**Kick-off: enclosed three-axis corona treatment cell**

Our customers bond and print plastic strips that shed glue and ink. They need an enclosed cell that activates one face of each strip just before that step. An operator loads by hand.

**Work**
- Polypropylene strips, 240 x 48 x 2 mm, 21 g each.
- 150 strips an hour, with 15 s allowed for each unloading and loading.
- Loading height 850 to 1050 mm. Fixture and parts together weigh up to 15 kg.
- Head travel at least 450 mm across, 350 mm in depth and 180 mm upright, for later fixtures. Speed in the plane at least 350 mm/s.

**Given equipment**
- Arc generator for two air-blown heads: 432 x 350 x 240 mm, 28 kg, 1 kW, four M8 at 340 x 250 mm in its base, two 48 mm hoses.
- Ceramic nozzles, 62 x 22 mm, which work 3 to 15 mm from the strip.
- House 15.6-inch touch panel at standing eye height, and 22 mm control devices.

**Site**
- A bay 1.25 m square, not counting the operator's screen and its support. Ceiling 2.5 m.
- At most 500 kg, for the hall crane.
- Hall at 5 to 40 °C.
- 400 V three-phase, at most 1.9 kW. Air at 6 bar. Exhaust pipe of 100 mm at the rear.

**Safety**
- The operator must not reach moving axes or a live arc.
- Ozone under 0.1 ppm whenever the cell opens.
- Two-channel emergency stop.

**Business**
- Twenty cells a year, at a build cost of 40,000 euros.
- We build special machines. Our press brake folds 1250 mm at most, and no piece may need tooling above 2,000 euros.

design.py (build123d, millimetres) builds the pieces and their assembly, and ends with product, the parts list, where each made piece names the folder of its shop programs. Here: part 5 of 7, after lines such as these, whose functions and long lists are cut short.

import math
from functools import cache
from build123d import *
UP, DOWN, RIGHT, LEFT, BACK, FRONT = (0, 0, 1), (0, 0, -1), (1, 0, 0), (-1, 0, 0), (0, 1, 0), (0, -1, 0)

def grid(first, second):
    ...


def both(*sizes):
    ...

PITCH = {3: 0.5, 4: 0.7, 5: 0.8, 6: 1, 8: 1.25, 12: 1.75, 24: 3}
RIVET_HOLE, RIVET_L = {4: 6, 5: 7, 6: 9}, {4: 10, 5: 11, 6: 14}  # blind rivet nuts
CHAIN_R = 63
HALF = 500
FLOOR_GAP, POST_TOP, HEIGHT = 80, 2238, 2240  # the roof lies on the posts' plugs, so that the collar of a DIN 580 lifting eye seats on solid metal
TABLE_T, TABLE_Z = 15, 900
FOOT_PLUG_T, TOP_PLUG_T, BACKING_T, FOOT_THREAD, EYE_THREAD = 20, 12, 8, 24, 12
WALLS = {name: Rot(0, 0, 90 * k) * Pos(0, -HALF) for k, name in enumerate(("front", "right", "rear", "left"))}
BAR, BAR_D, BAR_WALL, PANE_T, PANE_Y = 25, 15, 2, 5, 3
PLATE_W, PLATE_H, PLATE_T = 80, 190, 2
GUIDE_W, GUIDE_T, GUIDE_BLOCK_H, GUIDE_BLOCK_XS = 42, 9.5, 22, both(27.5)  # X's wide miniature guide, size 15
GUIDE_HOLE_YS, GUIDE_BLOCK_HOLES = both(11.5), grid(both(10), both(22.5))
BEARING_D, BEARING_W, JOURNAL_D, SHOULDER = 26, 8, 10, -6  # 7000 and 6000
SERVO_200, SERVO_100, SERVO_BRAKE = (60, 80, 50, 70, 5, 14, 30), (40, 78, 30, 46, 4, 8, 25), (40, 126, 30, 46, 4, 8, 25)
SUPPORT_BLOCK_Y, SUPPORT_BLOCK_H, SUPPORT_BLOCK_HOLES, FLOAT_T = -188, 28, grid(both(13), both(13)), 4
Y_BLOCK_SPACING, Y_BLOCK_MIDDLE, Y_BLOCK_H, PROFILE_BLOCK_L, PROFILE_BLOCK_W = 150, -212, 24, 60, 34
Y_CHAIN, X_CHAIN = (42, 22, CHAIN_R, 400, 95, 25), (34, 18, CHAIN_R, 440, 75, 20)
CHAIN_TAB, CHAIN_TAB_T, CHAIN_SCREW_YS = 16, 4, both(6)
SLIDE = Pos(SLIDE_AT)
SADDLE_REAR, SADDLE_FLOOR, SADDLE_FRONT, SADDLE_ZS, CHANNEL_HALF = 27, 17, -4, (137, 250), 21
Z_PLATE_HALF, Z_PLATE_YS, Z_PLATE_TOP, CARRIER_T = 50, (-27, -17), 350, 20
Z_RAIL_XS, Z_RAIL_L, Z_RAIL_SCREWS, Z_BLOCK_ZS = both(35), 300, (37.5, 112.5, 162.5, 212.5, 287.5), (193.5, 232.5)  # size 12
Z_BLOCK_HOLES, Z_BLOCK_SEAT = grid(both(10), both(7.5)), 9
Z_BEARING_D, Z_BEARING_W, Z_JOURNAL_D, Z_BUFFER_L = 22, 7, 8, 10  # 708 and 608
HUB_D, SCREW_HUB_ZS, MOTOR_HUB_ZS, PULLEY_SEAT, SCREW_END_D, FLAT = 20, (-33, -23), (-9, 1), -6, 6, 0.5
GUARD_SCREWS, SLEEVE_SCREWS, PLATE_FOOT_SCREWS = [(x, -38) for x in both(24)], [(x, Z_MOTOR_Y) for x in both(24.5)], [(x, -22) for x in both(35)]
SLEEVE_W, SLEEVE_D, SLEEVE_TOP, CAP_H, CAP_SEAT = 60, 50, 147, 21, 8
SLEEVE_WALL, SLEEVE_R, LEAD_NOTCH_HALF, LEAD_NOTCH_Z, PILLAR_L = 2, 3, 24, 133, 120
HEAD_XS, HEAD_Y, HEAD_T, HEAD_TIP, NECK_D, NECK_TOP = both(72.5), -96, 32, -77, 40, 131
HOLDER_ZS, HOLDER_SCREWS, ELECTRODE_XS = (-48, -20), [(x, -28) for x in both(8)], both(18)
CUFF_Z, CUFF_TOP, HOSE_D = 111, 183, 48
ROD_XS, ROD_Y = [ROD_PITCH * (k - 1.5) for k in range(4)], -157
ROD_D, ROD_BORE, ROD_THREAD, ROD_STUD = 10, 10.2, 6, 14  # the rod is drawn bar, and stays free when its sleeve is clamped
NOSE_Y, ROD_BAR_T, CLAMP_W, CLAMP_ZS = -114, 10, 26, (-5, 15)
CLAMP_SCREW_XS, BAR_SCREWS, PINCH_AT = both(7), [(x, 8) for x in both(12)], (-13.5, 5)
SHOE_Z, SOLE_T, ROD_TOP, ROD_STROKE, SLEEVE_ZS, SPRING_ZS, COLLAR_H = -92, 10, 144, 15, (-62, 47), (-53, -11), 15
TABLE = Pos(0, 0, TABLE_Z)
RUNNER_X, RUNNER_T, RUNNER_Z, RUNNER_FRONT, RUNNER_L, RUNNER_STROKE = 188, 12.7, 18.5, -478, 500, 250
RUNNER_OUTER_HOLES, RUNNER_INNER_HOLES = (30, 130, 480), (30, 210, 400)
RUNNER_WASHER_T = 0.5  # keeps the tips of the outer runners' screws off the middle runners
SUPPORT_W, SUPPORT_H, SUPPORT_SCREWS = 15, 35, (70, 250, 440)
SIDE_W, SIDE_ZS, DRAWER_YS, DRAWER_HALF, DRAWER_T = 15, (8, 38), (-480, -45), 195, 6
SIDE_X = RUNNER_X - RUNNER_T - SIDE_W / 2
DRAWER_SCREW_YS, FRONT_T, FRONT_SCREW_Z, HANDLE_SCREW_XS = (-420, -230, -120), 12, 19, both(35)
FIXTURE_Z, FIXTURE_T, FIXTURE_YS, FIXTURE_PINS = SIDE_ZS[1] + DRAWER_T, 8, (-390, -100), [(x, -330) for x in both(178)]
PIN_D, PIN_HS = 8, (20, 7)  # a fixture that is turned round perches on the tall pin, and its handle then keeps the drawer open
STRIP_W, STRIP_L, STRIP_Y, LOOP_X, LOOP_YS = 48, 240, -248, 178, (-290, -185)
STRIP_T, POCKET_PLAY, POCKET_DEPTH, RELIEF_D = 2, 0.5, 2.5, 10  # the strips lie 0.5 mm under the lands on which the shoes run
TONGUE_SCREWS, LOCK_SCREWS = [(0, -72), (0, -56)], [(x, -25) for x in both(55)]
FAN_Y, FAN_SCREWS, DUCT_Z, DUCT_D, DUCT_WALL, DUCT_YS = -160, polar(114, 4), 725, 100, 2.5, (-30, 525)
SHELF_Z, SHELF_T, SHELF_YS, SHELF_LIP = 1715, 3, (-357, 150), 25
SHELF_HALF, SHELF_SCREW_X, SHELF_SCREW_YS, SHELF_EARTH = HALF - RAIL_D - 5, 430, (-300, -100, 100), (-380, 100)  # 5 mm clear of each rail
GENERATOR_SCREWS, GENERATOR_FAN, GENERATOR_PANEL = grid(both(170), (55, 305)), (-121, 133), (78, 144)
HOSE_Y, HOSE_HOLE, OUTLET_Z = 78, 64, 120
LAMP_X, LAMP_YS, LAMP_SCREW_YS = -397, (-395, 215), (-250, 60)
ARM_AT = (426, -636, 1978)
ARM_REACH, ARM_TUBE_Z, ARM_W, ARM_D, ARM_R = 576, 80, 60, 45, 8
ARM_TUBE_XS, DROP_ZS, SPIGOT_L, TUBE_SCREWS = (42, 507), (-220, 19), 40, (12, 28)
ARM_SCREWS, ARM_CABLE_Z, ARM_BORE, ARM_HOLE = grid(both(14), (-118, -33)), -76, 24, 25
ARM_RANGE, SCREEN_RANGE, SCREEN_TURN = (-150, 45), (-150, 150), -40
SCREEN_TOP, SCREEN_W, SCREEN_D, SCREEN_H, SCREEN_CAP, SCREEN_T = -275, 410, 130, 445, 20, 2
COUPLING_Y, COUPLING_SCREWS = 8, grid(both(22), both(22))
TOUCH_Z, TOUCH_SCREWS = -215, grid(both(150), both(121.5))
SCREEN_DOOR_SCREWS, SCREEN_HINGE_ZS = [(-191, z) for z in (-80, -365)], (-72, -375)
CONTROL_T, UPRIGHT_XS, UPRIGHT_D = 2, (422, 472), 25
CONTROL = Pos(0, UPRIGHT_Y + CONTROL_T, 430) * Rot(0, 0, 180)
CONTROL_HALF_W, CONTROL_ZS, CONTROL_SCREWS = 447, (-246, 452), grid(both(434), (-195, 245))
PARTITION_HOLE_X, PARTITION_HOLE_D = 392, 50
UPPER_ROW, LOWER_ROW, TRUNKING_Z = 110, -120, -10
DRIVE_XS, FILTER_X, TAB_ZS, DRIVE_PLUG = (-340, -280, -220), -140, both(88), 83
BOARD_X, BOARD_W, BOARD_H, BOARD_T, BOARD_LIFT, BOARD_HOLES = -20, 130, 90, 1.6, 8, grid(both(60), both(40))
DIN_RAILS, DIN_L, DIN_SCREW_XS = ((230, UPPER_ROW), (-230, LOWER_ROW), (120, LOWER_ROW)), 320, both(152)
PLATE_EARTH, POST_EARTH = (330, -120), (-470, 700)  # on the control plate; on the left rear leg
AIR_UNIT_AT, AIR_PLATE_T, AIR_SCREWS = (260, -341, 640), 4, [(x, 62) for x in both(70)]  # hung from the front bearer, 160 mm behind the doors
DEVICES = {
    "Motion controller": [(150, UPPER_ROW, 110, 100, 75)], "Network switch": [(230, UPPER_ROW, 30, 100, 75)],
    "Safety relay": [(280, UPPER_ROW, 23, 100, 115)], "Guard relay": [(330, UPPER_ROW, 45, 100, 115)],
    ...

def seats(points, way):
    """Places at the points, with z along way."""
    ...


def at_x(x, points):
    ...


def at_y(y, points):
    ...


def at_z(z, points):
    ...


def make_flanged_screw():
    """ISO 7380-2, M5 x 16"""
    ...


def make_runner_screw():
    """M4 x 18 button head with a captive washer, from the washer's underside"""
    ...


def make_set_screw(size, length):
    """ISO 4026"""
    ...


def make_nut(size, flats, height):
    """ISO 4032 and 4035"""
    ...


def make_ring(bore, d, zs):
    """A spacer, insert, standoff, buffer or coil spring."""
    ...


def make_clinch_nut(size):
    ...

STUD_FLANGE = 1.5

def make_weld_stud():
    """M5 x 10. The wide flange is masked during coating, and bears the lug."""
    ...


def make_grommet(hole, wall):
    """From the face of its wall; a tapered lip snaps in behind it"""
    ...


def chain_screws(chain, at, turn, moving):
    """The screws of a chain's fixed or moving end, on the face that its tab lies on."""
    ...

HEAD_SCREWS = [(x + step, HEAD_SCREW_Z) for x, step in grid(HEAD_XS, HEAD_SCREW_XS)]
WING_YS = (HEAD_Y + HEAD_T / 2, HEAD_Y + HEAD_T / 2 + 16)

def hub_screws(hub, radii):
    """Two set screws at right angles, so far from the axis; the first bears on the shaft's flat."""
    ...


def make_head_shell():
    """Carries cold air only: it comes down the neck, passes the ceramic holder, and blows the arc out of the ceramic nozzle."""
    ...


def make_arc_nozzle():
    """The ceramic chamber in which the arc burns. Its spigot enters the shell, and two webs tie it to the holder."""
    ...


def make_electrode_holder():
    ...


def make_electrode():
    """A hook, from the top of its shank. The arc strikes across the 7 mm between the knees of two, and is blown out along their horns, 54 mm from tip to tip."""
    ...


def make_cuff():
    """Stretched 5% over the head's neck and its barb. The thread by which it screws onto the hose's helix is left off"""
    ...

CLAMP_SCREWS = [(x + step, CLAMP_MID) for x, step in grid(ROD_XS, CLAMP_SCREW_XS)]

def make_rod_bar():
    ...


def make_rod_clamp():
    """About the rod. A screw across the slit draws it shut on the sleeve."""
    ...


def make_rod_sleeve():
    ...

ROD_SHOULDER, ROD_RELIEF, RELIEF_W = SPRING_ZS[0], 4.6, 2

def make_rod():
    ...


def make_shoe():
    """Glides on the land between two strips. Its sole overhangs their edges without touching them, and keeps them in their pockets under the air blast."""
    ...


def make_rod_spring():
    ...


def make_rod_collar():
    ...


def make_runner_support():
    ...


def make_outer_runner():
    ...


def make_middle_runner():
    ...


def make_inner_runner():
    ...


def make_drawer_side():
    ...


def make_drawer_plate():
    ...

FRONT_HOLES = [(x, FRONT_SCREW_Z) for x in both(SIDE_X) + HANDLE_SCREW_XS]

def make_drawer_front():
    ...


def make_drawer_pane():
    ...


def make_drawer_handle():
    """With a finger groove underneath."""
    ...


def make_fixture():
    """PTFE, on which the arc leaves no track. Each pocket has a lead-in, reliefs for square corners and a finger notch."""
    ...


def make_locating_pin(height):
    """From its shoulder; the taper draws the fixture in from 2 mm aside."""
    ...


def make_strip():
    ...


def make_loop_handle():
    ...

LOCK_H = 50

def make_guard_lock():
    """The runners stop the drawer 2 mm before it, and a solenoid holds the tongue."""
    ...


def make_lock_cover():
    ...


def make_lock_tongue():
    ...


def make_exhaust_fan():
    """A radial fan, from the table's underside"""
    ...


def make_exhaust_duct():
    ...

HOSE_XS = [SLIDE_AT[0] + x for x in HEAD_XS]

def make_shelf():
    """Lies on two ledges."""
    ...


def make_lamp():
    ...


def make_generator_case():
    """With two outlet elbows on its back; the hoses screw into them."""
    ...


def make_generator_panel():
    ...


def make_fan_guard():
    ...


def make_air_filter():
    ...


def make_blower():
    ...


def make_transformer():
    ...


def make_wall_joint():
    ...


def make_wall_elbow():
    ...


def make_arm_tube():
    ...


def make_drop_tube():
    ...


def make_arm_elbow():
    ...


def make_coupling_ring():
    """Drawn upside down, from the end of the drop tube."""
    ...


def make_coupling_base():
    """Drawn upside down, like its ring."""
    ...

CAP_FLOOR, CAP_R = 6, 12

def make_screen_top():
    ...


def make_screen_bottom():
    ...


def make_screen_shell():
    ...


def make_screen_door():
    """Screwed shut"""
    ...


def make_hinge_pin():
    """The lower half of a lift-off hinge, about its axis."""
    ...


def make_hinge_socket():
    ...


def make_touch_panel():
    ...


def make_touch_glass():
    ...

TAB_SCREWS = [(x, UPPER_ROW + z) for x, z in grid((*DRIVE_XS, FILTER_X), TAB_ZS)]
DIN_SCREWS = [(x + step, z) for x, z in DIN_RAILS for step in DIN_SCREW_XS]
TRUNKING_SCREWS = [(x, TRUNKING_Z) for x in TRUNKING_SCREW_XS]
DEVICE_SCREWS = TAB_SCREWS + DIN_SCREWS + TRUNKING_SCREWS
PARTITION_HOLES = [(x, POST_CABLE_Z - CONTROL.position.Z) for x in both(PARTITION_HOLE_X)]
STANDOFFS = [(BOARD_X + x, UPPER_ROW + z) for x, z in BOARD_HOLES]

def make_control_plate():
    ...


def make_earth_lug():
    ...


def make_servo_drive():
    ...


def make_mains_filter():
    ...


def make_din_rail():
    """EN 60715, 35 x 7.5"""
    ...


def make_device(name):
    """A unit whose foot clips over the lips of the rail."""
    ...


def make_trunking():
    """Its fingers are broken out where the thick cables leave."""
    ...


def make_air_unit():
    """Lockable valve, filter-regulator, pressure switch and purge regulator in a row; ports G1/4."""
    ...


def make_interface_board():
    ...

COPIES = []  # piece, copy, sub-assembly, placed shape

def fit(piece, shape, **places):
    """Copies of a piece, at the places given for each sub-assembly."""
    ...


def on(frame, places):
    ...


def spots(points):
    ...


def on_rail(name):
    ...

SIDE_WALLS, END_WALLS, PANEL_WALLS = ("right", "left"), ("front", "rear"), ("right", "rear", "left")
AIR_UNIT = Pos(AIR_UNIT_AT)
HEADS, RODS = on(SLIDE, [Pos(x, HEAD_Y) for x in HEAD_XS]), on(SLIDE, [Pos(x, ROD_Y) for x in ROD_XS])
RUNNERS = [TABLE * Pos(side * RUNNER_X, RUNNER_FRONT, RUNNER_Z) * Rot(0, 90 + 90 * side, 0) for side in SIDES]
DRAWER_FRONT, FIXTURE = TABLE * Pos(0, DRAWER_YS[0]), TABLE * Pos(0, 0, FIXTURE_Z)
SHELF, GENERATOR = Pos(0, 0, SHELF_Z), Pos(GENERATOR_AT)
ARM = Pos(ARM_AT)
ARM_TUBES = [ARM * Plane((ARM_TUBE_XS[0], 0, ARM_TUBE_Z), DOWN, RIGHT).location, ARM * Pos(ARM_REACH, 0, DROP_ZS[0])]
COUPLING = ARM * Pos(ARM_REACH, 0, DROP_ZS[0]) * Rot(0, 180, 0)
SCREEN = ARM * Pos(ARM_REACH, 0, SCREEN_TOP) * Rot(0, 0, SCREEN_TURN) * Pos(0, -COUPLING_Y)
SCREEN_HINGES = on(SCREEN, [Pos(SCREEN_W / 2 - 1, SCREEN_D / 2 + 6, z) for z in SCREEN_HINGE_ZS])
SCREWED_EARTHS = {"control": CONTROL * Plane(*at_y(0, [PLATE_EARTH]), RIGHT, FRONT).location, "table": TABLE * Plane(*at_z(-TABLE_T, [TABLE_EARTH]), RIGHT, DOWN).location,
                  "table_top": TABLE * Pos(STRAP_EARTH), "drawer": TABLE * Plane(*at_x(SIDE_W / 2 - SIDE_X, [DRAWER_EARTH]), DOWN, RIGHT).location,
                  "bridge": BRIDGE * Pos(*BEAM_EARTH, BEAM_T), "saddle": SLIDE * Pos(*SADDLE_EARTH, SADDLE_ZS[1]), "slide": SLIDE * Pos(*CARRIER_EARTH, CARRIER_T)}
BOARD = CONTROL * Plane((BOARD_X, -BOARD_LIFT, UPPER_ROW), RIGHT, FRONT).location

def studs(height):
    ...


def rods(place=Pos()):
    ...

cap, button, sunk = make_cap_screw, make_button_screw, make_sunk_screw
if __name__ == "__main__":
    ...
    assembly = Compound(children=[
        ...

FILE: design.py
        *fit("Cap screw", cap(4, 25), slide=on(SLIDE, spots(at_z(SLEEVE_TOP + CAP_SEAT, SLEEVE_SCREWS)))),  # Cap screw

        *fit("Head shell", make_head_shell(), slide=HEADS),  # Head shell
        *fit("Head insert", make_ring(5, 6, (-9.5, 0)), slide=on(SLIDE, seats(at_y(WING_YS[0], HEAD_SCREWS), BACK))),  # Head insert
        *fit("Head screw", cap(5, 25), slide=on(SLIDE, seats(at_y(WING_YS[1], HEAD_SCREWS), BACK))),  # Head screw
        *fit("Electrode holder", make_electrode_holder(), slide=HEADS),  # Electrode holder
        *fit("Arc nozzle", make_arc_nozzle(), slide=HEADS),  # Arc nozzle
        *fit("Holder screw", sunk(4, 16), slide=[at * s for at in HEADS for s in seats(at_y(HEAD_T / 2, HOLDER_SCREWS), BACK)]),  # Holder screw
        *fit("Electrode", make_electrode(), slide=[at * Pos(x, 0, HOLDER_ZS[0] + 14) * Rot(0, 0, 180 * (x > 0)) for at in HEADS for x in ELECTRODE_XS]),  # Electrode
        *fit("Cuff", make_cuff(), slide=[at * Pos(0, 0, CUFF_Z) for at in HEADS]),  # Cuff
        *fit("Rod bar", make_rod_bar(), slide=SLIDE * Pos(0, NOSE_Y)),  # Rod bar
        *fit("Rod bar screw", cap(5, 20), slide=on(SLIDE, seats(at_y(NOSE_Y - ROD_BAR_T, BAR_SCREWS), FRONT))),  # Rod bar screw
        *fit("Rod clamp", make_rod_clamp(), slide=RODS),  # Rod clamp
        *fit("Clamp screw", sunk(4, 18), slide=on(SLIDE, seats(at_y(NOSE_Y, CLAMP_SCREWS), BACK))),  # Clamp screw
        *fit("Pinch screw", cap(4, 20), slide=[at * s for at in RODS for s in seats(at_x(CLAMP_W / 2 - 4.5, [PINCH_AT]), RIGHT)]),  # Pinch screw
        *fit("Rod sleeve", make_rod_sleeve(), slide=RODS),  # Rod sleeve
        *fit("Rod spring", make_rod_spring(), slide=[at * Pos(0, 0, SPRING_ZS[0]) for at in RODS]),  # Rod spring
        *fit("Rod", make_rod(), **rods()),  # Rod
        *fit("Shoe", make_shoe(), **rods()),  # Shoe
        *fit("Rod collar", make_rod_collar(), **rods(Pos(0, 0, SLEEVE_ZS[1]))),  # Rod collar
        *fit("Collar screw", make_set_screw(3, 3), **rods(seats([(0, ROD_D / 2 + 3, SLEEVE_ZS[1] + COLLAR_H / 2)], BACK)[0])),  # Collar screw

        *fit("Runner support", make_runner_support(), frame=on(TABLE, [Pos(x, RUNNER_FRONT) for x in both(RUNNER_X + SUPPORT_W / 2)])),  # Runner support
        *fit("Runner support screw", sunk(5, 45), frame=on(TABLE, [Pos(x, RUNNER_FRONT + y, SUPPORT_H) for x, y in grid(both(RUNNER_X + SUPPORT_W / 2), SUPPORT_SCREWS)])),  # Runner support screw
        *fit("Outer runner", make_outer_runner(), frame=RUNNERS),  # Outer runner
        *fit("Middle runner", make_middle_runner(), runners=RUNNERS),  # Middle runner
        *fit("Inner runner", make_inner_runner(), drawer=RUNNERS),  # Inner runner
        *fit("Outer runner screw", make_runner_screw(), frame=[at * s for at in RUNNERS for s in seats([(-SUPPORT_W, y, 0) for y in RUNNER_OUTER_HOLES], LEFT)]),  # Outer runner screw
        *fit("Inner runner screw", button(4, 20), drawer=[at * s for at in RUNNERS for s in seats([(RUNNER_T + SIDE_W, y, 0) for y in RUNNER_INNER_HOLES], RIGHT)]),  # Inner runner screw
        *fit("Drawer side", make_drawer_side(), drawer=on(TABLE, [Pos(x) for x in both(SIDE_X)])),  # Drawer side
        *fit("Drawer plate", make_drawer_plate(), drawer=TABLE * Pos(0, 0, SIDE_ZS[1])),  # Drawer plate
        *fit("Drawer screw", sunk(5, 16), drawer=on(FIXTURE, spots(grid(both(SIDE_X), DRAWER_SCREW_YS)))),  # Drawer screw
        *fit("Drawer front", make_drawer_front(), drawer=DRAWER_FRONT),  # Drawer front
        *fit("Drawer pane", make_drawer_pane(), drawer=DRAWER_FRONT * Pos(0, -FRONT_T)),  # Drawer pane
        *fit("Drawer front screw", button(5, 30), drawer=on(DRAWER_FRONT, seats(at_y(-FRONT_T - PANE_T, FRONT_HOLES[:2]), FRONT))),  # Drawer front screw
        *fit("Drawer handle", make_drawer_handle(), drawer=DRAWER_FRONT * Pos(0, -FRONT_T - PANE_T, FRONT_SCREW_Z)),  # Drawer handle
        *fit("Handle screw", cap(5, 25), drawer=on(DRAWER_FRONT, seats(at_y(0, FRONT_HOLES[2:]), BACK))),  # Handle screw
        *fit("Key pin", make_locating_pin(PIN_HS[0]), drawer=FIXTURE * Pos(FIXTURE_PINS[0])),  # Key pin
        *fit("Fixture pin", make_locating_pin(PIN_HS[1]), drawer=FIXTURE * Pos(FIXTURE_PINS[1])),  # Fixture pin
        *fit("Fixture", make_fixture(), drawer=FIXTURE),  # Fixture
        *fit("Loop handle", make_loop_handle(), drawer=on(FIXTURE, [Pos(x, 0, FIXTURE_T) for x in both(LOOP_X)])),  # Loop handle
        *fit("Loop screw", sunk(4, 16), drawer=on(FIXTURE, seats(at_z(0, grid(both(LOOP_X), LOOP_YS)), DOWN))),  # Loop screw
        *fit("Strip", make_strip(), drawer=on(FIXTURE, [Pos(x, STRIP_Y, FIXTURE_T - POCKET_DEPTH) for x in ROD_XS])),  # Strip
        *fit("Lock tongue", make_lock_tongue(), drawer=TABLE * Pos(0, 0, SIDE_ZS[1])),  # Lock tongue
        *fit("Tongue screw", sunk(4, 10), drawer=on(FIXTURE, spots(TONGUE_SCREWS))),  # Tongue screw
        *fit("Guard lock", make_guard_lock(), frame=TABLE),  # Guard lock
        *fit("Lock cover", make_lock_cover(), frame=TABLE),  # Lock cover
        *fit("Lock screw", cap(5, 40), frame=on(TABLE, spots(at_z(LOCK_H - 20, LOCK_SCREWS)))),  # Lock screw
        *fit("Exhaust fan", make_exhaust_fan(), frame=TABLE * Pos(0, FAN_Y, -TABLE_T)),  # Exhaust fan
        *fit("Fan screw", sunk(5, 25), frame=on(TABLE * Pos(0, FAN_Y), spots(FAN_SCREWS))),  # Fan screw
        *fit("Exhaust duct", make_exhaust_duct(), frame=seats([(0, DUCT_YS[0], DUCT_Z)], BACK)),  # Exhaust duct

        *fit("Shelf", make_shelf(), shelf=SHELF),  # Shelf
        *fit("Shelf screw", make_flanged_screw(), frame=on(SHELF, spots(grid(both(SHELF_SCREW_X), SHELF_SCREW_YS)))),  # Shelf screw
        *fit("Hose grommet", make_grommet(HOSE_HOLE, SHELF_T), frame=on(SHELF, [Pos(x, HOSE_Y) for x in HOSE_XS])),  # Hose grommet
        *fit("Lamp", make_lamp(), frame=SHELF * Pos(LAMP_X, 0, -SHELF_T)),  # Lamp
        *fit("Lamp screw", button(6, 16), frame=on(SHELF, [Pos(LAMP_X, y) for y in LAMP_SCREW_YS])),  # Lamp screw
        *fit("Generator case", make_generator_case(), generator=GENERATOR),  # Generator case
        *fit("Generator panel", make_generator_panel(), generator=GENERATOR * Pos(GENERATOR_PANEL[0], 0, GENERATOR_PANEL[1])),  # Generator panel
        *fit("Fan guard", make_fan_guard(), generator=GENERATOR * Pos(GENERATOR_FAN[0], 0, GENERATOR_FAN[1])),  # Fan guard
        *fit("Air filter", make_air_filter(), generator=GENERATOR * Pos(GENERATOR_FAN[0], 0, GENERATOR_FAN[1])),  # Air filter
        *fit("Blower", make_blower(), generator=GENERATOR),  # Blower
        *fit("Transformer", make_transformer(), generator=GENERATOR),  # Transformer
        *fit("Generator screw", cap(8, 12), frame=on(GENERATOR, seats(at_z(-SHELF_T, GENERATOR_SCREWS), DOWN))),  # Generator screw

        *fit("Wall joint", make_wall_joint(), frame=ARM),  # Wall joint
        *fit("Wall joint screw", cap(6, 20), frame=on(ARM, seats(at_y(-HALF - ARM_AT[1] - 9, ARM_SCREWS), FRONT))),  # Wall joint screw
        *fit("Wall elbow", make_wall_elbow(), arm=ARM),  # Wall elbow
        *fit("Arm tube", make_arm_tube(), arm=ARM_TUBES[0]),  # Arm tube
        *fit("Arm elbow", make_arm_elbow(), arm=ARM),  # Arm elbow
        *fit("Drop tube", make_drop_tube(), arm=ARM_TUBES[1]),  # Drop tube
        *fit("Tube screw", button(5, 10), arm=[at * s for at, (a, b) in zip(ARM_TUBES, (ARM_TUBE_XS, DROP_ZS)) for s in seats([(0, ARM_D / 2, z) for e in TUBE_SCREWS for z in (e, b - a - e)], BACK)]),  # Tube screw
        *fit("Coupling ring", make_coupling_ring(), arm=COUPLING),  # Coupling ring
        *fit("Coupling base", make_coupling_base(), screen=COUPLING * Rot(0, 0, -SCREEN_TURN)),  # Coupling base
        *fit("Screen top", make_screen_top(), screen=SCREEN),  # Screen top
        *fit("Screen bottom", make_screen_bottom(), screen=SCREEN * Pos(0, 0, -SCREEN_H) * Rot(180, 0, 0)),  # Screen bottom
        *fit("Screen shell", make_screen_shell(), screen=SCREEN),  # Screen shell
        *fit("Coupling screw", cap(5, 16), screen=on(SCREEN * Pos(0, COUPLING_Y), seats(at_z(-CAP_FLOOR, COUPLING_SCREWS), DOWN))),  # Coupling screw
        *fit("Touch panel", make_touch_panel(), screen=SCREEN * Pos(0, -SCREEN_D / 2, TOUCH_Z)),  # Touch panel
        *fit("Touch glass", make_touch_glass(), screen=SCREEN * Pos(0, -SCREEN_D / 2, TOUCH_Z)),  # Touch glass
        *fit("Touch screw", button(4, 6), screen=on(SCREEN * Pos(0, 0, TOUCH_Z), seats(at_y(SCREEN_T - SCREEN_D / 2, TOUCH_SCREWS), BACK))),  # Touch screw
        *fit("Screen door nut", make_clinch_nut(4), screen=on(SCREEN, seats(at_y(SCREEN_D / 2 - SCREEN_T, SCREEN_DOOR_SCREWS), FRONT))),  # Screen door nut
        *fit("Screen door", make_screen_door(), screen=SCREEN * Pos(0, SCREEN_D / 2)),  # Screen door
        *fit("Hinge pin", make_hinge_pin(), screen=SCREEN_HINGES),  # Hinge pin
        *fit("Hinge socket", make_hinge_socket(), screen=SCREEN_HINGES),  # Hinge socket
        *fit("Screen door screw", button(4, 6), screen=on(SCREEN, seats(at_y(SCREEN_D / 2 + SCREEN_T, SCREEN_DOOR_SCREWS), BACK))),  # Screen door screw

        *fit("Control plate", make_control_plate(), control=CONTROL),  # Control plate
        *fit("Control plate screw", cap(6, 16), frame=on(CONTROL, seats(at_y(0, CONTROL_SCREWS), FRONT))),  # Control plate screw
        *fit("Servo drive", make_servo_drive(), control=on(CONTROL, [Pos(x, 0, UPPER_ROW) for x in DRIVE_XS])),  # Servo drive
        *fit("Mains filter", make_mains_filter(), control=CONTROL * Pos(FILTER_X, 0, UPPER_ROW)),  # Mains filter
        *fit("Device rail", make_din_rail(), control=on(CONTROL, spots(at_y(0, DIN_RAILS)))),  # Device rail
        *fit("Trunking", make_trunking(), control=CONTROL * Pos(0, 0, TRUNKING_Z)),  # Trunking
        *fit("Partition grommet", make_grommet(PARTITION_HOLE_D, CONTROL_T), control=on(CONTROL, seats(at_y(0, PARTITION_HOLES), FRONT))),  # Partition grommet
        *fit("Air unit", make_air_unit(), frame=AIR_UNIT),  # Air unit
        *fit("Air unit screw", button(4, 8), frame=on(AIR_UNIT, seats(at_y(-3, AIR_SCREWS), FRONT))),  # Air unit screw
        *fit("Device nut", make_clinch_nut(4), control=on(CONTROL, seats(at_y(CONTROL_T, DEVICE_SCREWS), BACK))),  # Device nut
        *fit("Device screw", button(4, 8), control=on(CONTROL, seats(at_y(-2, TAB_SCREWS + TRUNKING_SCREWS) + at_y(-1, DIN_SCREWS), FRONT))),  # Device screw
        *fit("Motion controller", make_device("Motion controller"), control=on_rail("Motion controller")),  # Motion controller
        *fit("Network switch", make_device("Network switch"), control=on_rail("Network switch")),  # Network switch
        *fit("Safety relay", make_device("Safety relay"), control=on_rail("Safety relay")),  # Safety relay
        *fit("Guard relay", make_device("Guard relay"), control=on_rail("Guard relay")),  # Guard relay
        *fit("Power supply", make_device("Power supply"), control=on_rail("Power supply")),  # Power supply
        *fit("Terminal row", make_device("Terminal row"), control=on_rail("Terminal row")),  # Terminal row
        *fit("Load terminals", make_device("Load terminals"), control=on_rail("Load terminals")),  # Load terminals
        *fit("Main breaker", make_device("Main breaker"), control=on_rail("Main breaker")),  # Main breaker
        *fit("Branch breakers", make_device("Branch breakers"), control=on_rail("Branch breakers")),  # Branch breakers
        *fit("Contactor", make_device("Contactor"), control=on_rail("Contactor")),  # Contactor
        *fit("Earth stud", make_weld_stud(), **studs(0)),  # Earth stud
        *fit("Stud lug", make_earth_lug(), **studs(STUD_FLANGE)),  # Stud lug
        *fit("Stud nut", make_nut(5, 8, 4.7), **studs(STUD_FLANGE + 1)),  # Stud nut
        *fit("Earth lug", make_earth_lug(), **SCREWED_EARTHS),  # Earth lug
        *fit("Earth nut", make_clinch_nut(5), control=on(CONTROL, seats(at_y(CONTROL_T, [PLATE_EARTH]), BACK))),  # Earth nut
        *fit("Earth screw", button(5, 8), **{unit: at * Pos(0, 0, 1) for unit, at in SCREWED_EARTHS.items()}),  # Earth screw
        *fit("Standoff", make_ring(3, 4.2, (0, BOARD_LIFT + CONTROL_T)), control=on(CONTROL, seats(at_y(CONTROL_T, STANDOFFS), FRONT))),  # Standoff
        *fit("Interface board", make_interface_board(), control=BOARD),  # Interface board
        *fit("Board screw", button(3, 6), control=on(BOARD, spots(at_z(BOARD_T, BOARD_HOLES)))),  # Board screw
    ])


# ================================================================ the product
BLUE, GREY, FRAME_GREY, DARK, WHITE = "#2e3d63 paint", "#6e6c63 paint", "#97948a paint", "#2a2b2d paint", "#e6e6ec paint"
BRIGHT, SATIN, STEEL, BLACK = "#d9dae0 anodised aluminium", "#8e9094 anodised aluminium", "zinc steel", "black plastic"
BLACK_ALUMINIUM, CREAM = "#303236 anodised aluminium", "#d9d6c6 paint"
S235, DC01, ALUMINIUM, EXTRUDED, SHEET_ALUMINIUM = "mild steel S235", "steel DC01", "aluminium 6061-T6", "aluminium 6063-T6", "aluminium 5052-H32"
LEGS, POSTS = (", ".join(f"{corner} {kind}" for corner in ("Left front", "Right front", "Left rear", "Right rear")) for kind in ("leg", "post"))
# material, finish, pieces
MADE = (
    (S235, BLUE, f"{LEGS}, {POSTS}, Corner strip, Cable strip, Foot plug, Top plug, Arm backing"),
    (S235, GREY, "Plinth rail, Waist rail, Shelf rail, Header rail, Bearer, Panel lug, Shelf ledge, Plate upright, Air plate"),
    (S235, FRAME_GREY, "Tall upright, Side upright, Short upright, Cross bar, Sill bar, Notch post, Notch bar"),
    (S235, "blackened steel", "Pedestal flange, Pedestal column, Slim column, Guide beam"),
    (S235, STEEL, "Floating bracket, Sensor flag, Bearing retainer, Motor nut plate"),
    (DC01, GREY, "Cabinet floor, Door, Side panel, Rear panel, Front fascia, Rear fascia, Side fascia, Shelf, Blank cover"),
    (DC01, "#232322 paint", "Roof"),
    (DC01, "#c4c3bb paint", "Chain tray"),
    (S235, DARK, "Chain bracket"),
    ("galvanised steel DX51D", STEEL, "Control plate"),
    ("PC", "clear", "Front pane, Rear pane, Side pane, Top pane, Drawer pane"),
    (ALUMINIUM, "#7b8190 anodised aluminium", "Table, Drawer plate"),
    (ALUMINIUM, BLACK_ALUMINIUM, "Pedestal block, Base plate, Adapter plate, Guide cheek, Spacer plate, Runner support"),
    (ALUMINIUM, BRIGHT, "Y body, X body, Carriage, Bearing block, Tail block, Y motor bracket, X motor bracket, Y end cap, X end cap, Rod collar"),
    (ALUMINIUM, SATIN, "Bridge beam, Beam web, Saddle, Nut block, Upright plate, Top block, Head carrier, Drawer side"),
    (ALUMINIUM, "#aaa89e anodised aluminium", "Rod bar, Rod clamp, Drawer front"),
    (ALUMINIUM, "#ecebe4 paint", "Screen top, Screen bottom"),
    (EXTRUDED, SATIN, "Motor sleeve"),
    (ALUMINIUM, "#77756b anodised aluminium", "Drawer handle"),
    (EXTRUDED, WHITE, "Arm tube, Drop tube"),
    (SHEET_ALUMINIUM, BRIGHT, "Y cover, X cover, Y motor hood"),
    (SHEET_ALUMINIUM, "#9694ab anodised aluminium", "Left button plate, Stop plate, Key plate"),
    (SHEET_ALUMINIUM, CREAM, "Screen shell, Screen door"),
    ("PA12", "#a3a3a3 plastic", "X motor hood"),
    ("PA12", "#77756f plastic", "Head shell, Belt guard, Lead clamp"),
    ("acetal (POM)", "white plastic", "Sleeve cap"),
    ("acetal (POM)", "#a39a1c plastic", "Rod sleeve, Shoe"),
    ("PTFE", "#8a8ca0 plastic", "Fixture"),
    ("brass C360", "#c98f52 brass", "Rod"),
    ("stainless steel 304", "stainless steel", "Electrode"),
    ("spring steel", "spring steel", "Rod spring"),
    ("PVC", "grey plastic", "Exhaust duct"),
    ("FR4", "green", "Interface board"),
)

# standard, pieces. Screws that travel with the gantry, the drawer or the arm are set with medium thread lock, which joins doesn't list
STANDARD = {
    "ISO4762 M3x16": "Z block screw", "ISO4762 M4x10": "Rail screw, Support block screw", "ISO4762 M4x12": "Carriage screw, Nut block screw, Upright plate screw",
    "ISO4762 M4x16": "Support rail screw, Y rail screw, Nut screw, X motor screw, X hood screw, Z nut screw", "ISO4762 M4x20": "Z motor screw, Isolator screw, Plug box screw, Pinch screw",
    "ISO4762 M4x25": "Catch screw, Cap screw", "ISO4762 M4x30": "Ozone switch screw", "ISO4762 M5x16": "Y motor screw, End cap screw, Saddle screw, Coupling screw",
    "ISO4762 M5x20": "Entry screw, Rod bar screw", "ISO4762 M5x25": "Y base screw, Adapter screw, Head screw, Handle screw", "ISO4762 M5x30": "Carrier screw",
    "ISO4762 M5x40": "Lock screw", "ISO4762 M5x70": "Bracket screw", "ISO4762 M6x16": "Control plate screw", "ISO4762 M6x20": "Wall joint screw", "ISO4762 M6x30": "Cheek screw", "ISO4762 M8x10": "Panel screw",
    "ISO4762 M8x12": "Generator screw", "ISO4762 M8x25": "Pedestal screw",
    "ISO7380 M3x6": "Plate screw, Board screw", "ISO7380 M3x8": "Cover screw, Flag screw, Retainer screw, Guard screw", "ISO7380 M3x10": "Sensor screw", "ISO7380 M3x12": "Z sensor screw, Lead clamp screw",
    "ISO7380 M4x6": "Short chain screw, Touch screw, Screen door screw", "ISO7380 M4x8": "Device screw, Air unit screw, Y hood screw, Chain end screw", "ISO7380 M4x12": "Fascia foot screw, Chain bracket screw",
    "ISO7380 M4x14": "Long chain screw", "ISO7380 M4x20": "Inner runner screw", "ISO7380 M5x8": "Roof screw, Earth screw", "ISO7380 M5x10": "Tube screw",
    "ISO7380 M5x12": "Fascia screw", "ISO7380 M5x16": "Window screw", "ISO7380 M5x30": "Drawer front screw", "ISO7380 M6x16": "Lamp screw",
    "ISO10642 M4x10": "Tongue screw", "ISO10642 M4x12": "Y block screw", "ISO10642 M4x14": "Sunk chain screw", "ISO10642 M4x16": "Holder screw, Loop screw", "ISO10642 M4x18": "Clamp screw",
    "ISO10642 M5x12": "Hinge screw", "ISO10642 M5x16": "Drawer screw", "ISO10642 M5x20": "X base screw, Web screw, Long hinge screw", "ISO10642 M5x25": "Fan screw", "ISO10642 M5x45": "Runner support screw",
    "ISO10642 M6x16": "Tail screw", "ISO10642 M6x25": "Float screw", "ISO10642 M6x30": "Table screw", "ISO10642 M6x35": "Long float screw", "ISO10642 M6x40": "Tray screw", "ISO10642 M6x50": "Seat screw", "ISO10642 M8x55": "Column screw",
    "ISO4026 M3x3": "Collar screw", "ISO4026 M4x6": "Pulley screw", "ISO4032 M5": "Stud nut", "ISO4035 M24": "Foot nut", "ISO7040 M6": "Float nut",
    "CLINCH M4": "Device nut, Screen door nut", "CLINCH M5": "Door nut, Roof nut, Earth nut", "INSERT M5x9.5": "Head insert", "STANDOFF M3x10": "Standoff",
    "BEARING 6000": "Tail inner ring, Tail outer ring", "BEARING 608": "Z top inner ring, Z top outer ring",
}
RIVET_NUTS = {4: "Small post nut, Catch nut, Header nut", 5: "Post nut, Pane nut", 6: "Upright nut, Table nut"}
BLACKENED = ("Roof screw", "Fascia screw", "Plate screw", "Sensor screw", "Hinge screw", "Long hinge screw", "Pedestal screw", "Adapter screw", "Pinch screw")


def threads(points, way, size, depth, male=False, pitch=None):
    return [{"male": male, "d": size, "pitch": pitch or PITCH[size], "from": list(Vector(p)), "to": list(Vector(p) + Vector(way) * depth)} for p in points]


def bought(name, finish, grams, material="steel", threads=(), **more):
    return {"bought": name, "finish": finish, "grams": grams, "material": material, **({"threads": list(threads)} if threads else {}), **more}


def device(name, finish):
    return bought(name, finish, 20, "PA6", threads([(0, 0, -PLATE_T)], DOWN, 22, 9, True, 1.5))


def energy_chain(name, finish, grams, chain):
    return [bought(name, finish, grams * share, "PA6", threads(chain_screws(chain, (0, 0, 0), 0, moving), way, 4, CHAIN_TAB_T)) for moving, way, share in ((False, UP, 0.7), (True, DOWN, 0.3))]


def pulley(bore, hub, kind):
    tapped = [thread for point, way in hub_screws(hub, (HUB_D / 2,) * 2) for thread in threads([point], -Vector(way), 4, (HUB_D - bore) / 2)]
    return bought(f"timing pulley HTD 5M, 16 teeth, {kind}, bore {bore} mm, hub with two M4 set screws", "aluminium", 24, "aluminium", tapped)


def servo(name, grams):
    return bought(name, BLACK, grams * 0.8, "aluminium"), bought(name, "steel", grams * 0.2)


ORIGIN = [(0, 0, 0)]
SCREWED = {"Rod": {"threads": threads([(0, 0, ROD_SHOULDER - RELIEF_W)], DOWN, ROD_THREAD, ROD_STUD - RELIEF_W, True)}, "Shoe": {"threads": threads([(0, 0, ROD_SHOULDER)], DOWN, ROD_THREAD, ROD_STUD + 2)}}
GENERATOR_NAME = "blown-arc corona generator for two heads, 230 V 1000 W, fused 8 A, with thermal cut-out, head airflow monitor and two-channel interlock"
LOCK_NAME, NOZZLE_NAME = "solenoid guard lock 24 V 7 W, two channels", "ceramic blown-arc nozzle 12 kV, 62 x 22, with its electrode holder and two clamp sockets"
RUNNER_NAME, HINGE_NAME = "telescopic ball slide 500 mm, full extension, 45 kg a pair", "surface hinge 80 x 50, die-cast zinc"
WALL_JOINT_NAME, COUPLING_NAME = "support arm wall joint 60 x 45, friction swivel with stops", "support arm housing coupling 60 x 45, friction swivel with stops"
Y_GUIDE_NAME = "profile rail guide, size 15, 640 long, low blocks, static rating 16 kN each"
TOUCH_NAME, KEY_NAME = "touch panel 15.6 inch, 24 V 20 W", "key switch 22 mm, 24 V"
BLOCK_THREADS, SCREW_THREAD = threads(at_z(GUIDE_BLOCK_H, GUIDE_BLOCK_HOLES), DOWN, 4, 5.5), threads([(SHOULDER - 2 * BEARING_W, 0, 0)], LEFT, JOURNAL_D, 8, True, 0.75)
BUFFER = bought("polyurethane ring buffer 17 x 28 x 13, 90 Shore A", "black rubber", 6, "TPU")
X_BUFFER = bought("polyurethane ring buffer 17 x 28 x 18, 60 Shore D", "black rubber", 8, "TPU")
FLANGED_SCREW, DOWEL = bought("flanged button screw ISO 7380-2 M5 x 16", STEEL, 3.7, threads=threads(ORIGIN, DOWN, 5, 16, True)), bought("grooved pin ISO 8745 4 x 16", "steel", 1.6)
EARTH_LUG = bought("crimped ring terminal M5 for the earth wire, 4 mm2", "tinned copper", 3, "copper")
BOUGHT = {
    **{name: bought(f"knurled blind rivet nut M{size}, small head", STEEL, size / 2.5, threads=threads(ORIGIN, DOWN, size, RIVET_L[size])) for size, names in RIVET_NUTS.items() for name in names.split(", ")},
    "Pane screw": FLANGED_SCREW, "Shelf screw": FLANGED_SCREW, "Window shim": bought("self-adhesive steel shim 5.3 x 10, from a set 0.5 to 2 thick", STEEL, 0.4),
    "Earth stud": bought("earthing weld stud M5 x 10 with an 11 mm flange", "steel", 2.4, S235, threads([(0, 0, 10)], DOWN, 5, 10 - STUD_FLANGE, True)), "Stud lug": EARTH_LUG, "Earth lug": EARTH_LUG,
    "Carriage dowel": DOWEL, "Block dowel": DOWEL, "Beam dowel": bought("centre-grooved pin ISO 8742 6 x 35", "steel", 7.7),
    "Key pin": bought("tapered locating pin 8 x 20, knurled shank 6", "steel", 8), "Fixture pin": bought("tapered locating pin 8 x 7, knurled shank 6", "steel", 3),
    "Bearing shim": bought("shim ring DIN 988 19 x 26 x 0.5", "steel", 1), "Z bearing shim": bought("shim ring DIN 988 16 x 22 x 0.5", "steel", 0.7),
    "Lock nut": bought("precision lock nut M10 x 0.75 with a locking screw", "blackened steel", 10, threads=threads(ORIGIN, UP, JOURNAL_D, 8, pitch=0.75)),
    "Z lock nut": bought("precision lock nut M8 x 1 with a locking screw", "blackened steel", 5, threads=threads(ORIGIN, UP, Z_JOURNAL_D, 5.5, pitch=1)),
    "Foot": bought("levelling foot 100 mm, M24 stem, rubber pad", "#d5d3c8 paint", 900, threads=threads([(0, 0, 130)], DOWN, FOOT_THREAD, 105, True)),
    "Door pull": bought("snap-in recessed pull 56 x 104", "#85837c plastic", 30, "PA6"),
    "Hinge door leaf": bought(HINGE_NAME, "#bdbcb4 paint", 90, "zinc"), "Hinge post leaf": bought(HINGE_NAME, "#bdbcb4 paint", 90, "zinc"),
    "Door catch": bought("magnetic double door catch, 40 N a door", BLACK, 70, "PA6"),
    "Air inlet": bought("bulkhead air coupling M22 x 1.5 for 8 mm tube, 10 bar", "brass", 60, "brass", threads(ORIGIN, DOWN, 22, 20, True, 1.5)),
    "Network inlet": bought("bulkhead network socket M22", BLACK, 20, "PA6", threads(ORIGIN, DOWN, 22, 20, True, 1.5)),
    "Inlet nut": bought("bulkhead nut M22 x 1.5", "brass", 10, "brass", threads(ORIGIN, UP, 22, 5, False, 1.5)),
    "Legend": bought("legend carrier for 22 mm devices", "white plastic", 2, "PA6"), "Stop legend": bought("emergency stop legend disc", "#c9b227 plastic", 3, "PA6"),
    "Blue button": device("push button 22 mm, blue, 24 V", "#3f73e0 plastic"), "White button": device("push button 22 mm, white, 24 V", "white plastic"),
    "Red button": device("push button 22 mm, red, 24 V", "#e0202a plastic"), "Green button": device("push button 22 mm, green, 24 V", "#25d02c plastic"),
    "Black button": device("flat push button 22 mm, black, 24 V", BLACK), "Emergency stop": device("emergency stop button 22 mm, two channels, 24 V", "#e8345a plastic"),
    "Key switch": device(KEY_NAME, "chrome"), "Key": bought(KEY_NAME, BLACK, 10, "PA6"),
    "Button nut": bought("ring nut M22 x 1.5", BLACK, 3, "PA6", threads(ORIGIN, DOWN, 22, 6, False, 1.5)), "Contact block": bought("clip-on contact block for 22 mm devices, two contacts, 24 V", BLACK, 25, "PA6"),
    "Post grommet": bought("grommet 32 in 36 x 3", "black rubber", 5, "rubber EPDM"), "Lead grommet": bought("grommet 5 in 9 x 3", "black rubber", 1, "rubber EPDM"),
    "Table grommet": bought("cable bushing 5 in 9 x 15", "black rubber", 1.5, "rubber EPDM"), "Sleeve grommet": bought("open slide-in grommet for a notch 48 x 14 x 2", "black rubber", 2, "rubber EPDM"),
    "Hose grommet": bought("grommet 60 in 64 x 3", "black rubber", 6, "rubber EPDM"), "Partition grommet": bought("grommet 46 in 50 x 2", "black rubber", 5, "rubber EPDM"),
    "Isolator": bought("enclosed main isolator switch, 3 poles, 400 V 25 A, lockable", "#d0d0cc plastic", 250, "PC V0"),
    "Ozone switch": bought("ozone limit switch 24 V, 0.1 ppm, with a diffusion cell", "#b5ad18 plastic", 40, "PBT-GF30"),
    "Support rail": bought("profile rail guide, size 15, 500 long", "steel", 700),
    "Support block": bought("profile rail guide, size 15, 500 long", "steel", 180, threads=threads(at_z(SUPPORT_BLOCK_H, SUPPORT_BLOCK_HOLES), DOWN, 4, 7)),
    "Cable entry": bought("split cable entry plate with grommets for eight leads", BLACK, 30, "PA6"),
    "Y rail": bought(Y_GUIDE_NAME, "steel", 900), "Y guide block": bought(Y_GUIDE_NAME, "steel", 150, threads=threads(at_z(Y_BLOCK_H, SUPPORT_BLOCK_HOLES), DOWN, 4, 6)),
    "X rail": bought("wide miniature rail guide, size 15, 654 long", "steel", 1880), "X guide block": bought("wide miniature rail guide, size 15, 654 long", "steel", 140, threads=BLOCK_THREADS),
    "Y ball screw": bought("ball screw 15 x 10, 618 long, ends machined", "steel", 780, threads=SCREW_THREAD), "Y ball nut": bought("ball screw 15 x 10, 618 long, ends machined", "steel", 170),
    "X ball screw": bought("ball screw 15 x 10, 718 long, ends machined", "steel", 910, threads=SCREW_THREAD), "X ball nut": bought("ball screw 15 x 10, 718 long, ends machined", "steel", 170),
    "Z ball screw": bought("ball screw 12 x 5, 342 long, ends machined", "steel", 270, threads=threads(ORIGIN, DOWN, Z_JOURNAL_D, 6, True, 1)), "Z ball nut": bought("ball screw 12 x 5, 342 long, ends machined", "steel", 120),
    "Thrust inner ring": bought("angular contact bearing 7000, 10 x 26 x 8", "steel", 6), "Thrust outer ring": bought("angular contact bearing 7000, 10 x 26 x 8", "steel", 13),
    "Z thrust inner ring": bought("angular contact bearing 708, 8 x 22 x 7", "steel", 4), "Z thrust outer ring": bought("angular contact bearing 708, 8 x 22 x 7", "steel", 8),
    "Motor end buffer": BUFFER, "Tail buffer": BUFFER, "X motor end buffer": X_BUFFER, "X tail buffer": X_BUFFER,
    "Z buffer": bought("polyurethane ring buffer 13 x 20 x 10", "black rubber", 3, "TPU"),
    "Z bottom buffer": bought("polyurethane ring buffer 15 x 24 x 6, 60 Shore D", "black rubber", 2, "TPU"),
    "Y coupling": bought("disc coupling with clamp hubs, 8 to 14 mm, 2 Nm", "aluminium", 35, "aluminium"), "X coupling": bought("disc coupling with clamp hubs, 8 to 8 mm, 2 Nm", "aluminium", 38, "aluminium"),
    **dict(zip(("Y stator", "Y rotor"), servo("servo motor 230 V 200 W, 0.64 Nm, 3000 rpm, 17-bit encoder", 900))),
    **dict(zip(("X stator", "X rotor"), servo("servo motor 230 V 100 W, 0.32 Nm, 3000 rpm, 17-bit encoder", 500))),
    **dict(zip(("Z stator", "Z rotor"), servo("servo motor 230 V 100 W, 0.32 Nm, 3000 rpm, 17-bit encoder, 24 V brake", 750))),
    "Air fitting": bought("push-in elbow M5 for 4 mm tube", "nickel", 6, "brass", threads(ORIGIN, DOWN, 5, 5, True)),
    "Axis sensor": bought("flat inductive sensor 24 V, 4 mm on all metals", BLACK, 5, "PBT-GF30", threads(ORIGIN, UP, 3, 6)), "Z sensor": bought("inductive sensor 24 V, 4 mm", BLACK, 5, "PBT-GF30"),
    "Lead clip": bought("lead clip with an M3 insert", BLACK, 1, "PA6", threads(ORIGIN, UP, 3, 6)),
    "Plug box": bought("junction box with keyed plugs for two servo axes and an earth terminal, 230 V 6 A", "#8b8b86 plastic", 180, "PC V0"),
    **dict(zip(("Y chain", "Y chain bend"), energy_chain(f"energy chain 36 x 18, R{CHAIN_R}, two layers, with end brackets", "#55554f plastic", 310, Y_CHAIN))),
    **dict(zip(("X chain", "X chain bend"), energy_chain(f"energy chain 28 x 14, R{CHAIN_R}, with end brackets", BLACK, 200, X_CHAIN))),
    "Z rail": bought("miniature rail guide, size 12, 300 long", "steel", 195, threads=threads([(0, Z_PLATE_YS[1], z) for z in Z_RAIL_SCREWS], BACK, 4, 7)),
    "Z block": bought("miniature rail guide, size 12, 300 long", "steel", 34, threads=threads(at_y(SADDLE_FRONT, Z_BLOCK_HOLES), FRONT, 3, 4)),
    "Screw pulley": pulley(SCREW_END_D, SCREW_HUB_ZS, "no flanges"), "Motor pulley": pulley(SERVO_BRAKE[5], MOTOR_HUB_ZS, "two flanges"),
    "Sleeve pillar": bought("hexagon spacer M4 x 120, male and female", STEEL, 28, threads=threads(ORIGIN, DOWN, 4, 8, True) + threads([(0, 0, PILLAR_L)], DOWN, 4, 12)),
    "Belt": bought("timing belt HTD 230-5M-9", "black rubber", 8, "rubber CR"),
    "Electrode holder": bought(NOZZLE_NAME, "white ceramic", 60, "ceramic", threads(at_y(7, HOLDER_SCREWS), FRONT, 4, 9)), "Arc nozzle": bought(NOZZLE_NAME, "#77756f ceramic", 70, "ceramic"),
    "Cuff": bought("screw-on cuff for a 48 mm spiral hose, 38 mm sleeve", "#2a52d0 plastic", 60, "TPE"),
    "Outer runner": bought(RUNNER_NAME, STEEL, 220, threads=threads([(0, y, 0) for y in RUNNER_OUTER_HOLES], RIGHT, 4, 3)), "Middle runner": bought(RUNNER_NAME, STEEL, 200),
    "Outer runner screw": bought("button screw ISO 7380 M4 x 18 with a captive washer 8 x 0.5", "blackened steel", 2.2, threads=threads(ORIGIN, DOWN, 4, 18 - RUNNER_WASHER_T, True)),
    "Inner runner": bought(RUNNER_NAME, STEEL, 140, threads=threads([(RUNNER_T, y, 0) for y in RUNNER_INNER_HOLES], LEFT, 4, 6.5)),
    "Loop handle": bought("loop handle 105 mm, 8 mm bar", "chrome", 55, threads=threads([(0, y, 0) for y in LOOP_YS], UP, 4, 10)),
    "Strip": bought("plastic strip 240 x 48 x 2, the workpiece", "#b4dcd2 plastic", 21, "PP", prop=True),
    "Lock tongue": bought("tongue for a guard lock", STEEL, 30, threads=threads(at_z(0, TONGUE_SCREWS), DOWN, 4, 4)),
    "Guard lock": bought(LOCK_NAME, "#2d2d2b plastic", 450, "PA6-GF30"), "Lock cover": bought(LOCK_NAME, "#c3c977 plastic", 5, "PA6-GF30"),
    "Exhaust fan": bought("radial exhaust fan 230 V 120 W, 330 m3/h at 350 Pa, ozone-proof, with thermal cut-out and flow switch", "grey plastic", 3600, "PVC", threads(at_z(0, FAN_SCREWS), DOWN, 5, 10)),
    "Lamp": bought("LED machine lamp 24 V 8 W, 610 long", "#59626b anodised aluminium", 300, "aluminium", threads([(0, y, 0) for y in LAMP_SCREW_YS], DOWN, 6, 15)),
    "Generator case": bought(GENERATOR_NAME, "#59615e paint", 5000, "aluminium", threads(at_z(0, GENERATOR_SCREWS), UP, 8, 10)),
    "Generator panel": bought(GENERATOR_NAME, "#d3d3da plastic", 300, "PC"), "Fan guard": bought(GENERATOR_NAME, BLACK, 40, "PA6"), "Air filter": bought(GENERATOR_NAME, "#cfcfcb plastic", 30, "PP"),
    "Blower": bought(GENERATOR_NAME, "aluminium", 5500, "aluminium"), "Transformer": bought(GENERATOR_NAME, "copper", 17000),
    "Wall joint": bought(WALL_JOINT_NAME, WHITE, 1300, "aluminium"),
    "Wall elbow": bought(WALL_JOINT_NAME, WHITE, 900, "aluminium", threads([(ARM_TUBE_XS[0] + s, ARM_D / 2 - 3.1, ARM_TUBE_Z) for s in TUBE_SCREWS], FRONT, 5, 7.4)),
    "Arm elbow": bought("support arm elbow 60 x 45", WHITE, 700, "aluminium", threads([p for s in TUBE_SCREWS for p in ((ARM_TUBE_XS[1] - s, ARM_D / 2 - 3.1, ARM_TUBE_Z), (ARM_REACH, ARM_D / 2 - 3.1, DROP_ZS[1] - s))], FRONT, 5, 7.4)),
    "Coupling ring": bought(COUPLING_NAME, WHITE, 450, "aluminium", threads([(0, ARM_D / 2 - 3.1, -s) for s in TUBE_SCREWS], FRONT, 5, 7.4)),
    "Coupling base": bought(COUPLING_NAME, WHITE, 550, "aluminium", threads(at_z(DROP_ZS[0] - SCREEN_TOP, COUPLING_SCREWS), DOWN, 5, 14)),
    "Touch panel": bought(TOUCH_NAME, "#25282c plastic", 3200, "aluminium", threads(at_y(0, TOUCH_SCREWS), FRONT, 4, 5.5)), "Touch glass": bought(TOUCH_NAME, "#c9c8bc plastic", 300, "glass"),
    "Hinge pin": bought("weld-on lift-off hinge 40 mm, pin half", CREAM, 5, ALUMINIUM), "Hinge socket": bought("weld-on lift-off hinge 40 mm, socket half", CREAM, 5, ALUMINIUM),
    "Servo drive": bought("servo drive 230 V 200 W, 5 A peak, with safe torque off and a 24 V control supply", "#3a3d42 plastic", 900, "PC V0"), "Mains filter": bought("mains filter 400 V 25 A, three phases and neutral", "aluminium", 900, "aluminium"),
    "Device rail": bought("device rail EN 60715, 35 x 7.5", STEEL, 110), "Trunking": bought("slotted wiring trunking 40 x 60", "grey plastic", 280, "PVC"),
    "Air unit": bought("air preparation unit G1/4, 10 bar: lockable valve, filter-regulator, pressure switch, purge regulator", "#b9bcc2 paint", 1100, "aluminium"),
    "Motion controller": bought("motion PLC 24 V 12 W, three axes, 24 inputs, 16 outputs", "#46505a plastic", 480, "PC V0"), "Network switch": bought("network switch 24 V 3 W, five ports", "#46505a plastic", 200, "PC V0"),
    "Safety relay": bought("safety relay 24 V 3 W, two channels, monitored reset", "yellow plastic", 220, "PC V0"), "Guard relay": bought("safety relay 24 V 4 W, two channels, six contacts", "yellow plastic", 350, "PC V0"),
    "Load terminals": bought("three-level terminal row 230 V 24 A, with bridged neutral and earth levels", "grey plastic", 260, "PA6 V0"),
    "Power supply": bought("power supply 230 V to 24 V 240 W, outputs fused at 4 A", "aluminium", 1000, "aluminium"),
    "Terminal row": bought("terminal row 400 V 32 A, with earth terminals that bond the rail", "grey plastic", 150, "PA6 V0"), "Main breaker": bought("circuit breaker, 3 poles, 400 V 25 A", "white plastic", 350, "PA6 V0"),
    "Branch breakers": bought("circuit breakers 230 V: 10 A, 10 A and 6 A", "white plastic", 350, "PA6 V0"), "Contactor": bought("contactor, 3 poles, 400 V 12 A, 24 V coil", "#5b6068 plastic", 300, "PA6 V0"),
}

# the body on which each sub-assembly rides, if it isn't the frame
BODIES = {"y_screw": "Y screw", "y_moving": "bridge", "bridge": "bridge", "x_fixed": "bridge", "x_screw": "X screw", "x_moving": "saddle", "saddle": "saddle", "slide": "slide", "top_block": "slide",
          "z_screw": "Z screw", "z_motor": "Z motor", "runners": "runners", "drawer": "drawer", "arm": "arm", "screen": "screen", "door_left": "left door", "door_right": "right door",
          **{unit: unit.replace("_", " ") for unit in rods()}}


def chosen(pieces, units=None):
    """The copies of some pieces; units is a sub-assembly's name or its first letters."""
    return [c for piece in pieces.split(", ") for c in COPIES if c[0] == piece and (units is None or c[2].startswith(units))]


def named(pieces, units=None):
    return [c[1] for c in chosen(pieces, units)]


def unit_way(vector):
    return [round(v, 6) + 0.0 for v in Vector(vector)]


def put(pieces, way, travel, units=None):
    return [{"put": named(pieces, units), "from": unit_way(way), "travel": travel}]


def put_each(pieces, way, travel, units=None):
    return [{"put": [name], "from": unit_way(way), "travel": travel} for name in named(pieces, units)]


def lead_along(pieces, *moves, units=None):
    """The moves run from the piece's place outward."""
    return [{"put": [pieces] if pieces.startswith("@") else named(pieces, units), "path": [unit_way(move) for move in moves]}]


def drive_in(pieces, units=None, sense=1):
    """Screws and the like go in along their own axes."""
    ways = {}
    for piece, name, unit, shape in chosen(pieces, units):
        way = Plane(shape.location).z_dir * sense
        length = abs(shape.bounding_box().size.dot(Vector(*map(abs, way))))
        ways.setdefault((piece, *unit_way(way), math.ceil(length) + 2), []).append(name)
    return [{"put": names, "from": list(key[1:4]), "travel": key[4]} for key, names in ways.items()]


def group(name, steps, way, travel):
    """Builds the steps aside, and brings them in as one."""
    return [{"group": name, "steps": steps}, {"put": [f"@{name}"], "from": unit_way(way), "travel": travel}]


def joined(how, first, second, units=None):
    """Joins each copy of the first pieces to those of the second that it touches."""
    boxes = {c[1]: c[3].bounding_box() for c in chosen(f"{first}, {second}", units)}
    meet = lambda a, b: all(p <= q + 0.3 and r <= s + 0.3 for p, q, r, s in zip(boxes[a].min, boxes[b].max, boxes[b].min, boxes[a].max))
    pairs = {frozenset((a, b)): [a, b, how] for a in named(first, units) for b in named(second, units) if a != b and meet(a, b)}
    return list(pairs.values())


def outward(frame, way=FRONT):
    return (frame * Pos(way)).position - frame.position


UPRIGHTS, CROSS_BARS = "Tall upright, Side upright, Short upright, Notch post", "Cross bar, Sill bar, Notch bar"
COLUMNS = "Pedestal column, Slim column"
BUTTONS = "Blue button, White button, Emergency stop, Red button, Green button, Key switch, Black button"


def frame_order():
    onto_stud = (0, -60, 0), (-150, 0, 0)
    steps = put(LEGS, UP, 100) + put(POSTS, UP, 20) + put("Arm backing", UP, 400) + put("Corner strip, Cable strip", UP, POST_TOP) + put("Foot plug", DOWN, 25) + put("Top plug", UP, 20)
    steps += [step for wall, at in WALLS.items() for step in put("Plinth rail", outward(at), 60, wall)] + put("Cabinet floor", UP, 2100)
    steps += [step for wall, at in WALLS.items() for step in put("Waist rail, Shelf rail, Header rail", outward(at), 60, wall)] + put("Bearer", UP, 60) + put("Shelf ledge", UP, 90)
    steps += [{"put": [name], "from": list(way), "travel": 100} for name, way in zip(named("Plate upright"), (RIGHT, LEFT))] + put("Air plate", FRONT, 20)
    steps += [step for wall in PANEL_WALLS for step in put("Panel lug", outward(WALLS[wall]), 20, wall)] + lead_along("Earth stud", *onto_stud, units="frame")
    steps += drive_in("Small post nut, Post nut, Upright nut, Catch nut, Header nut, Lead grommet, Post grommet, Air inlet") + put("Inlet nut", UP, 25, "frame") + put_each("Table nut", UP, 20)
    steps += lead_along("Stud lug", *onto_stud, units="frame") + lead_along("Stud nut", *onto_stud, units="frame")
    return steps + group("feet", put("Foot", UP, 10) + put("Foot nut", UP, 70), DOWN, 60)


def control_order():
    steps = put("Control plate", UP, 10) + drive_in("Standoff", sense=-1) + drive_in("Earth nut, Device nut, Partition grommet") + put("Servo drive, Mains filter, Device rail, Trunking", BACK, 30) + drive_in("Device screw")
    steps += put(", ".join(DEVICES), BACK, 20) + put("Interface board", BACK, 20) + drive_in("Board screw") + drive_in("Earth lug, Earth screw", "control")
    steps = [{"group": "control plate", "steps": steps}] + lead_along("@control plate", (0, 12, 0), (0, 0, 2100))
    steps += [{"put": [name], "path": [[0, 60, 0], [math.copysign(200, shape.location.position.X), 0, 0]]} for piece, name, unit, shape in chosen("Control plate screw")]
    return steps + put("Air unit", FRONT, 170) + drive_in("Air unit screw")


def table_order():
    """The table comes aslant through the front opening, and is swung down between the posts."""
    steps = put("Table", UP, 10) + drive_in("Table grommet") + drive_in("Earth lug, Earth screw", "table")
    swing = {"at": [3 - HALF, 0, TABLE_Z + 41], "axis": list(FRONT), "angle": 45}
    return [{"group": "table", "steps": steps}, {"put": ["@table"], "turn": swing, "path": [[110, 0, 20], [0, -1100, 0]]}] + put_each("Table screw", UP, 40)


def module_order(axis, module):
    key, tail, up = axis.lower() + "_", outward(module.place, RIGHT), outward(module.place, UP)
    inward = outward(module.place, (0, -module.side, 0))
    carriage = put("Carriage", up, 10, key) + put("Carriage dowel", up, 12, key) + put(f"{axis} ball screw, {axis} ball nut", -tail, module.tail) + drive_in("Nut screw", key)
    steps = put(f"{axis} body", up, 10) + [{"put": named("Axis sensor, Lead clip", key), "path": [unit_way(inward * 10), unit_way(up * 40)]}] + drive_in("Sensor screw", key)
    if module.guide_screws:
        steps += put(f"{axis} rail, {axis} guide block", up, 45) + drive_in("Rail screw", key)
    steps += group(f"{axis} carriage", carriage, up, 40) + drive_in("Carriage screw", key)
    steps += group(f"{axis} tail block", put("Tail block", up, 10, key) + drive_in("Tail buffer, X tail buffer", key), tail, module.length - module.tail + 20) + drive_in("Tail screw", key)
    steps += put("Tail inner ring, Tail outer ring", tail, module.length - module.tail, key)  # pressed on while the screw's motor end is bare, and stands on the anvil
    steps += group(f"{axis} bearing block", put("Bearing block", up, 10, key) + drive_in("Block dowel, Motor end buffer, X motor end buffer", key), -tail, 70)
    for rings in zip(named("Thrust inner ring", key), named("Thrust outer ring", key)):
        steps.append({"put": list(rings), "from": unit_way(-tail), "travel": 45})
    steps += put("Bearing shim", -tail, 25, key) + put("Lock nut", -tail, 25, key) + put(f"{axis} motor bracket", -tail, 25) + drive_in("Bracket screw", key) + put(f"{axis} coupling", -tail, 50)
    steps += put(f"{axis} stator, {axis} rotor", -tail, 35) + drive_in(f"{axis} motor screw")
    steps += put(f"{axis} end cap", tail, 15) + drive_in("End cap screw", key)
    steps += put(f"{axis} cover", up, 12) + drive_in("Cover screw", key) + put(f"{axis} motor hood", up if axis == "Y" else -tail, 100) + drive_in(f"{axis} hood screw")
    return steps + drive_in("Air fitting", key)
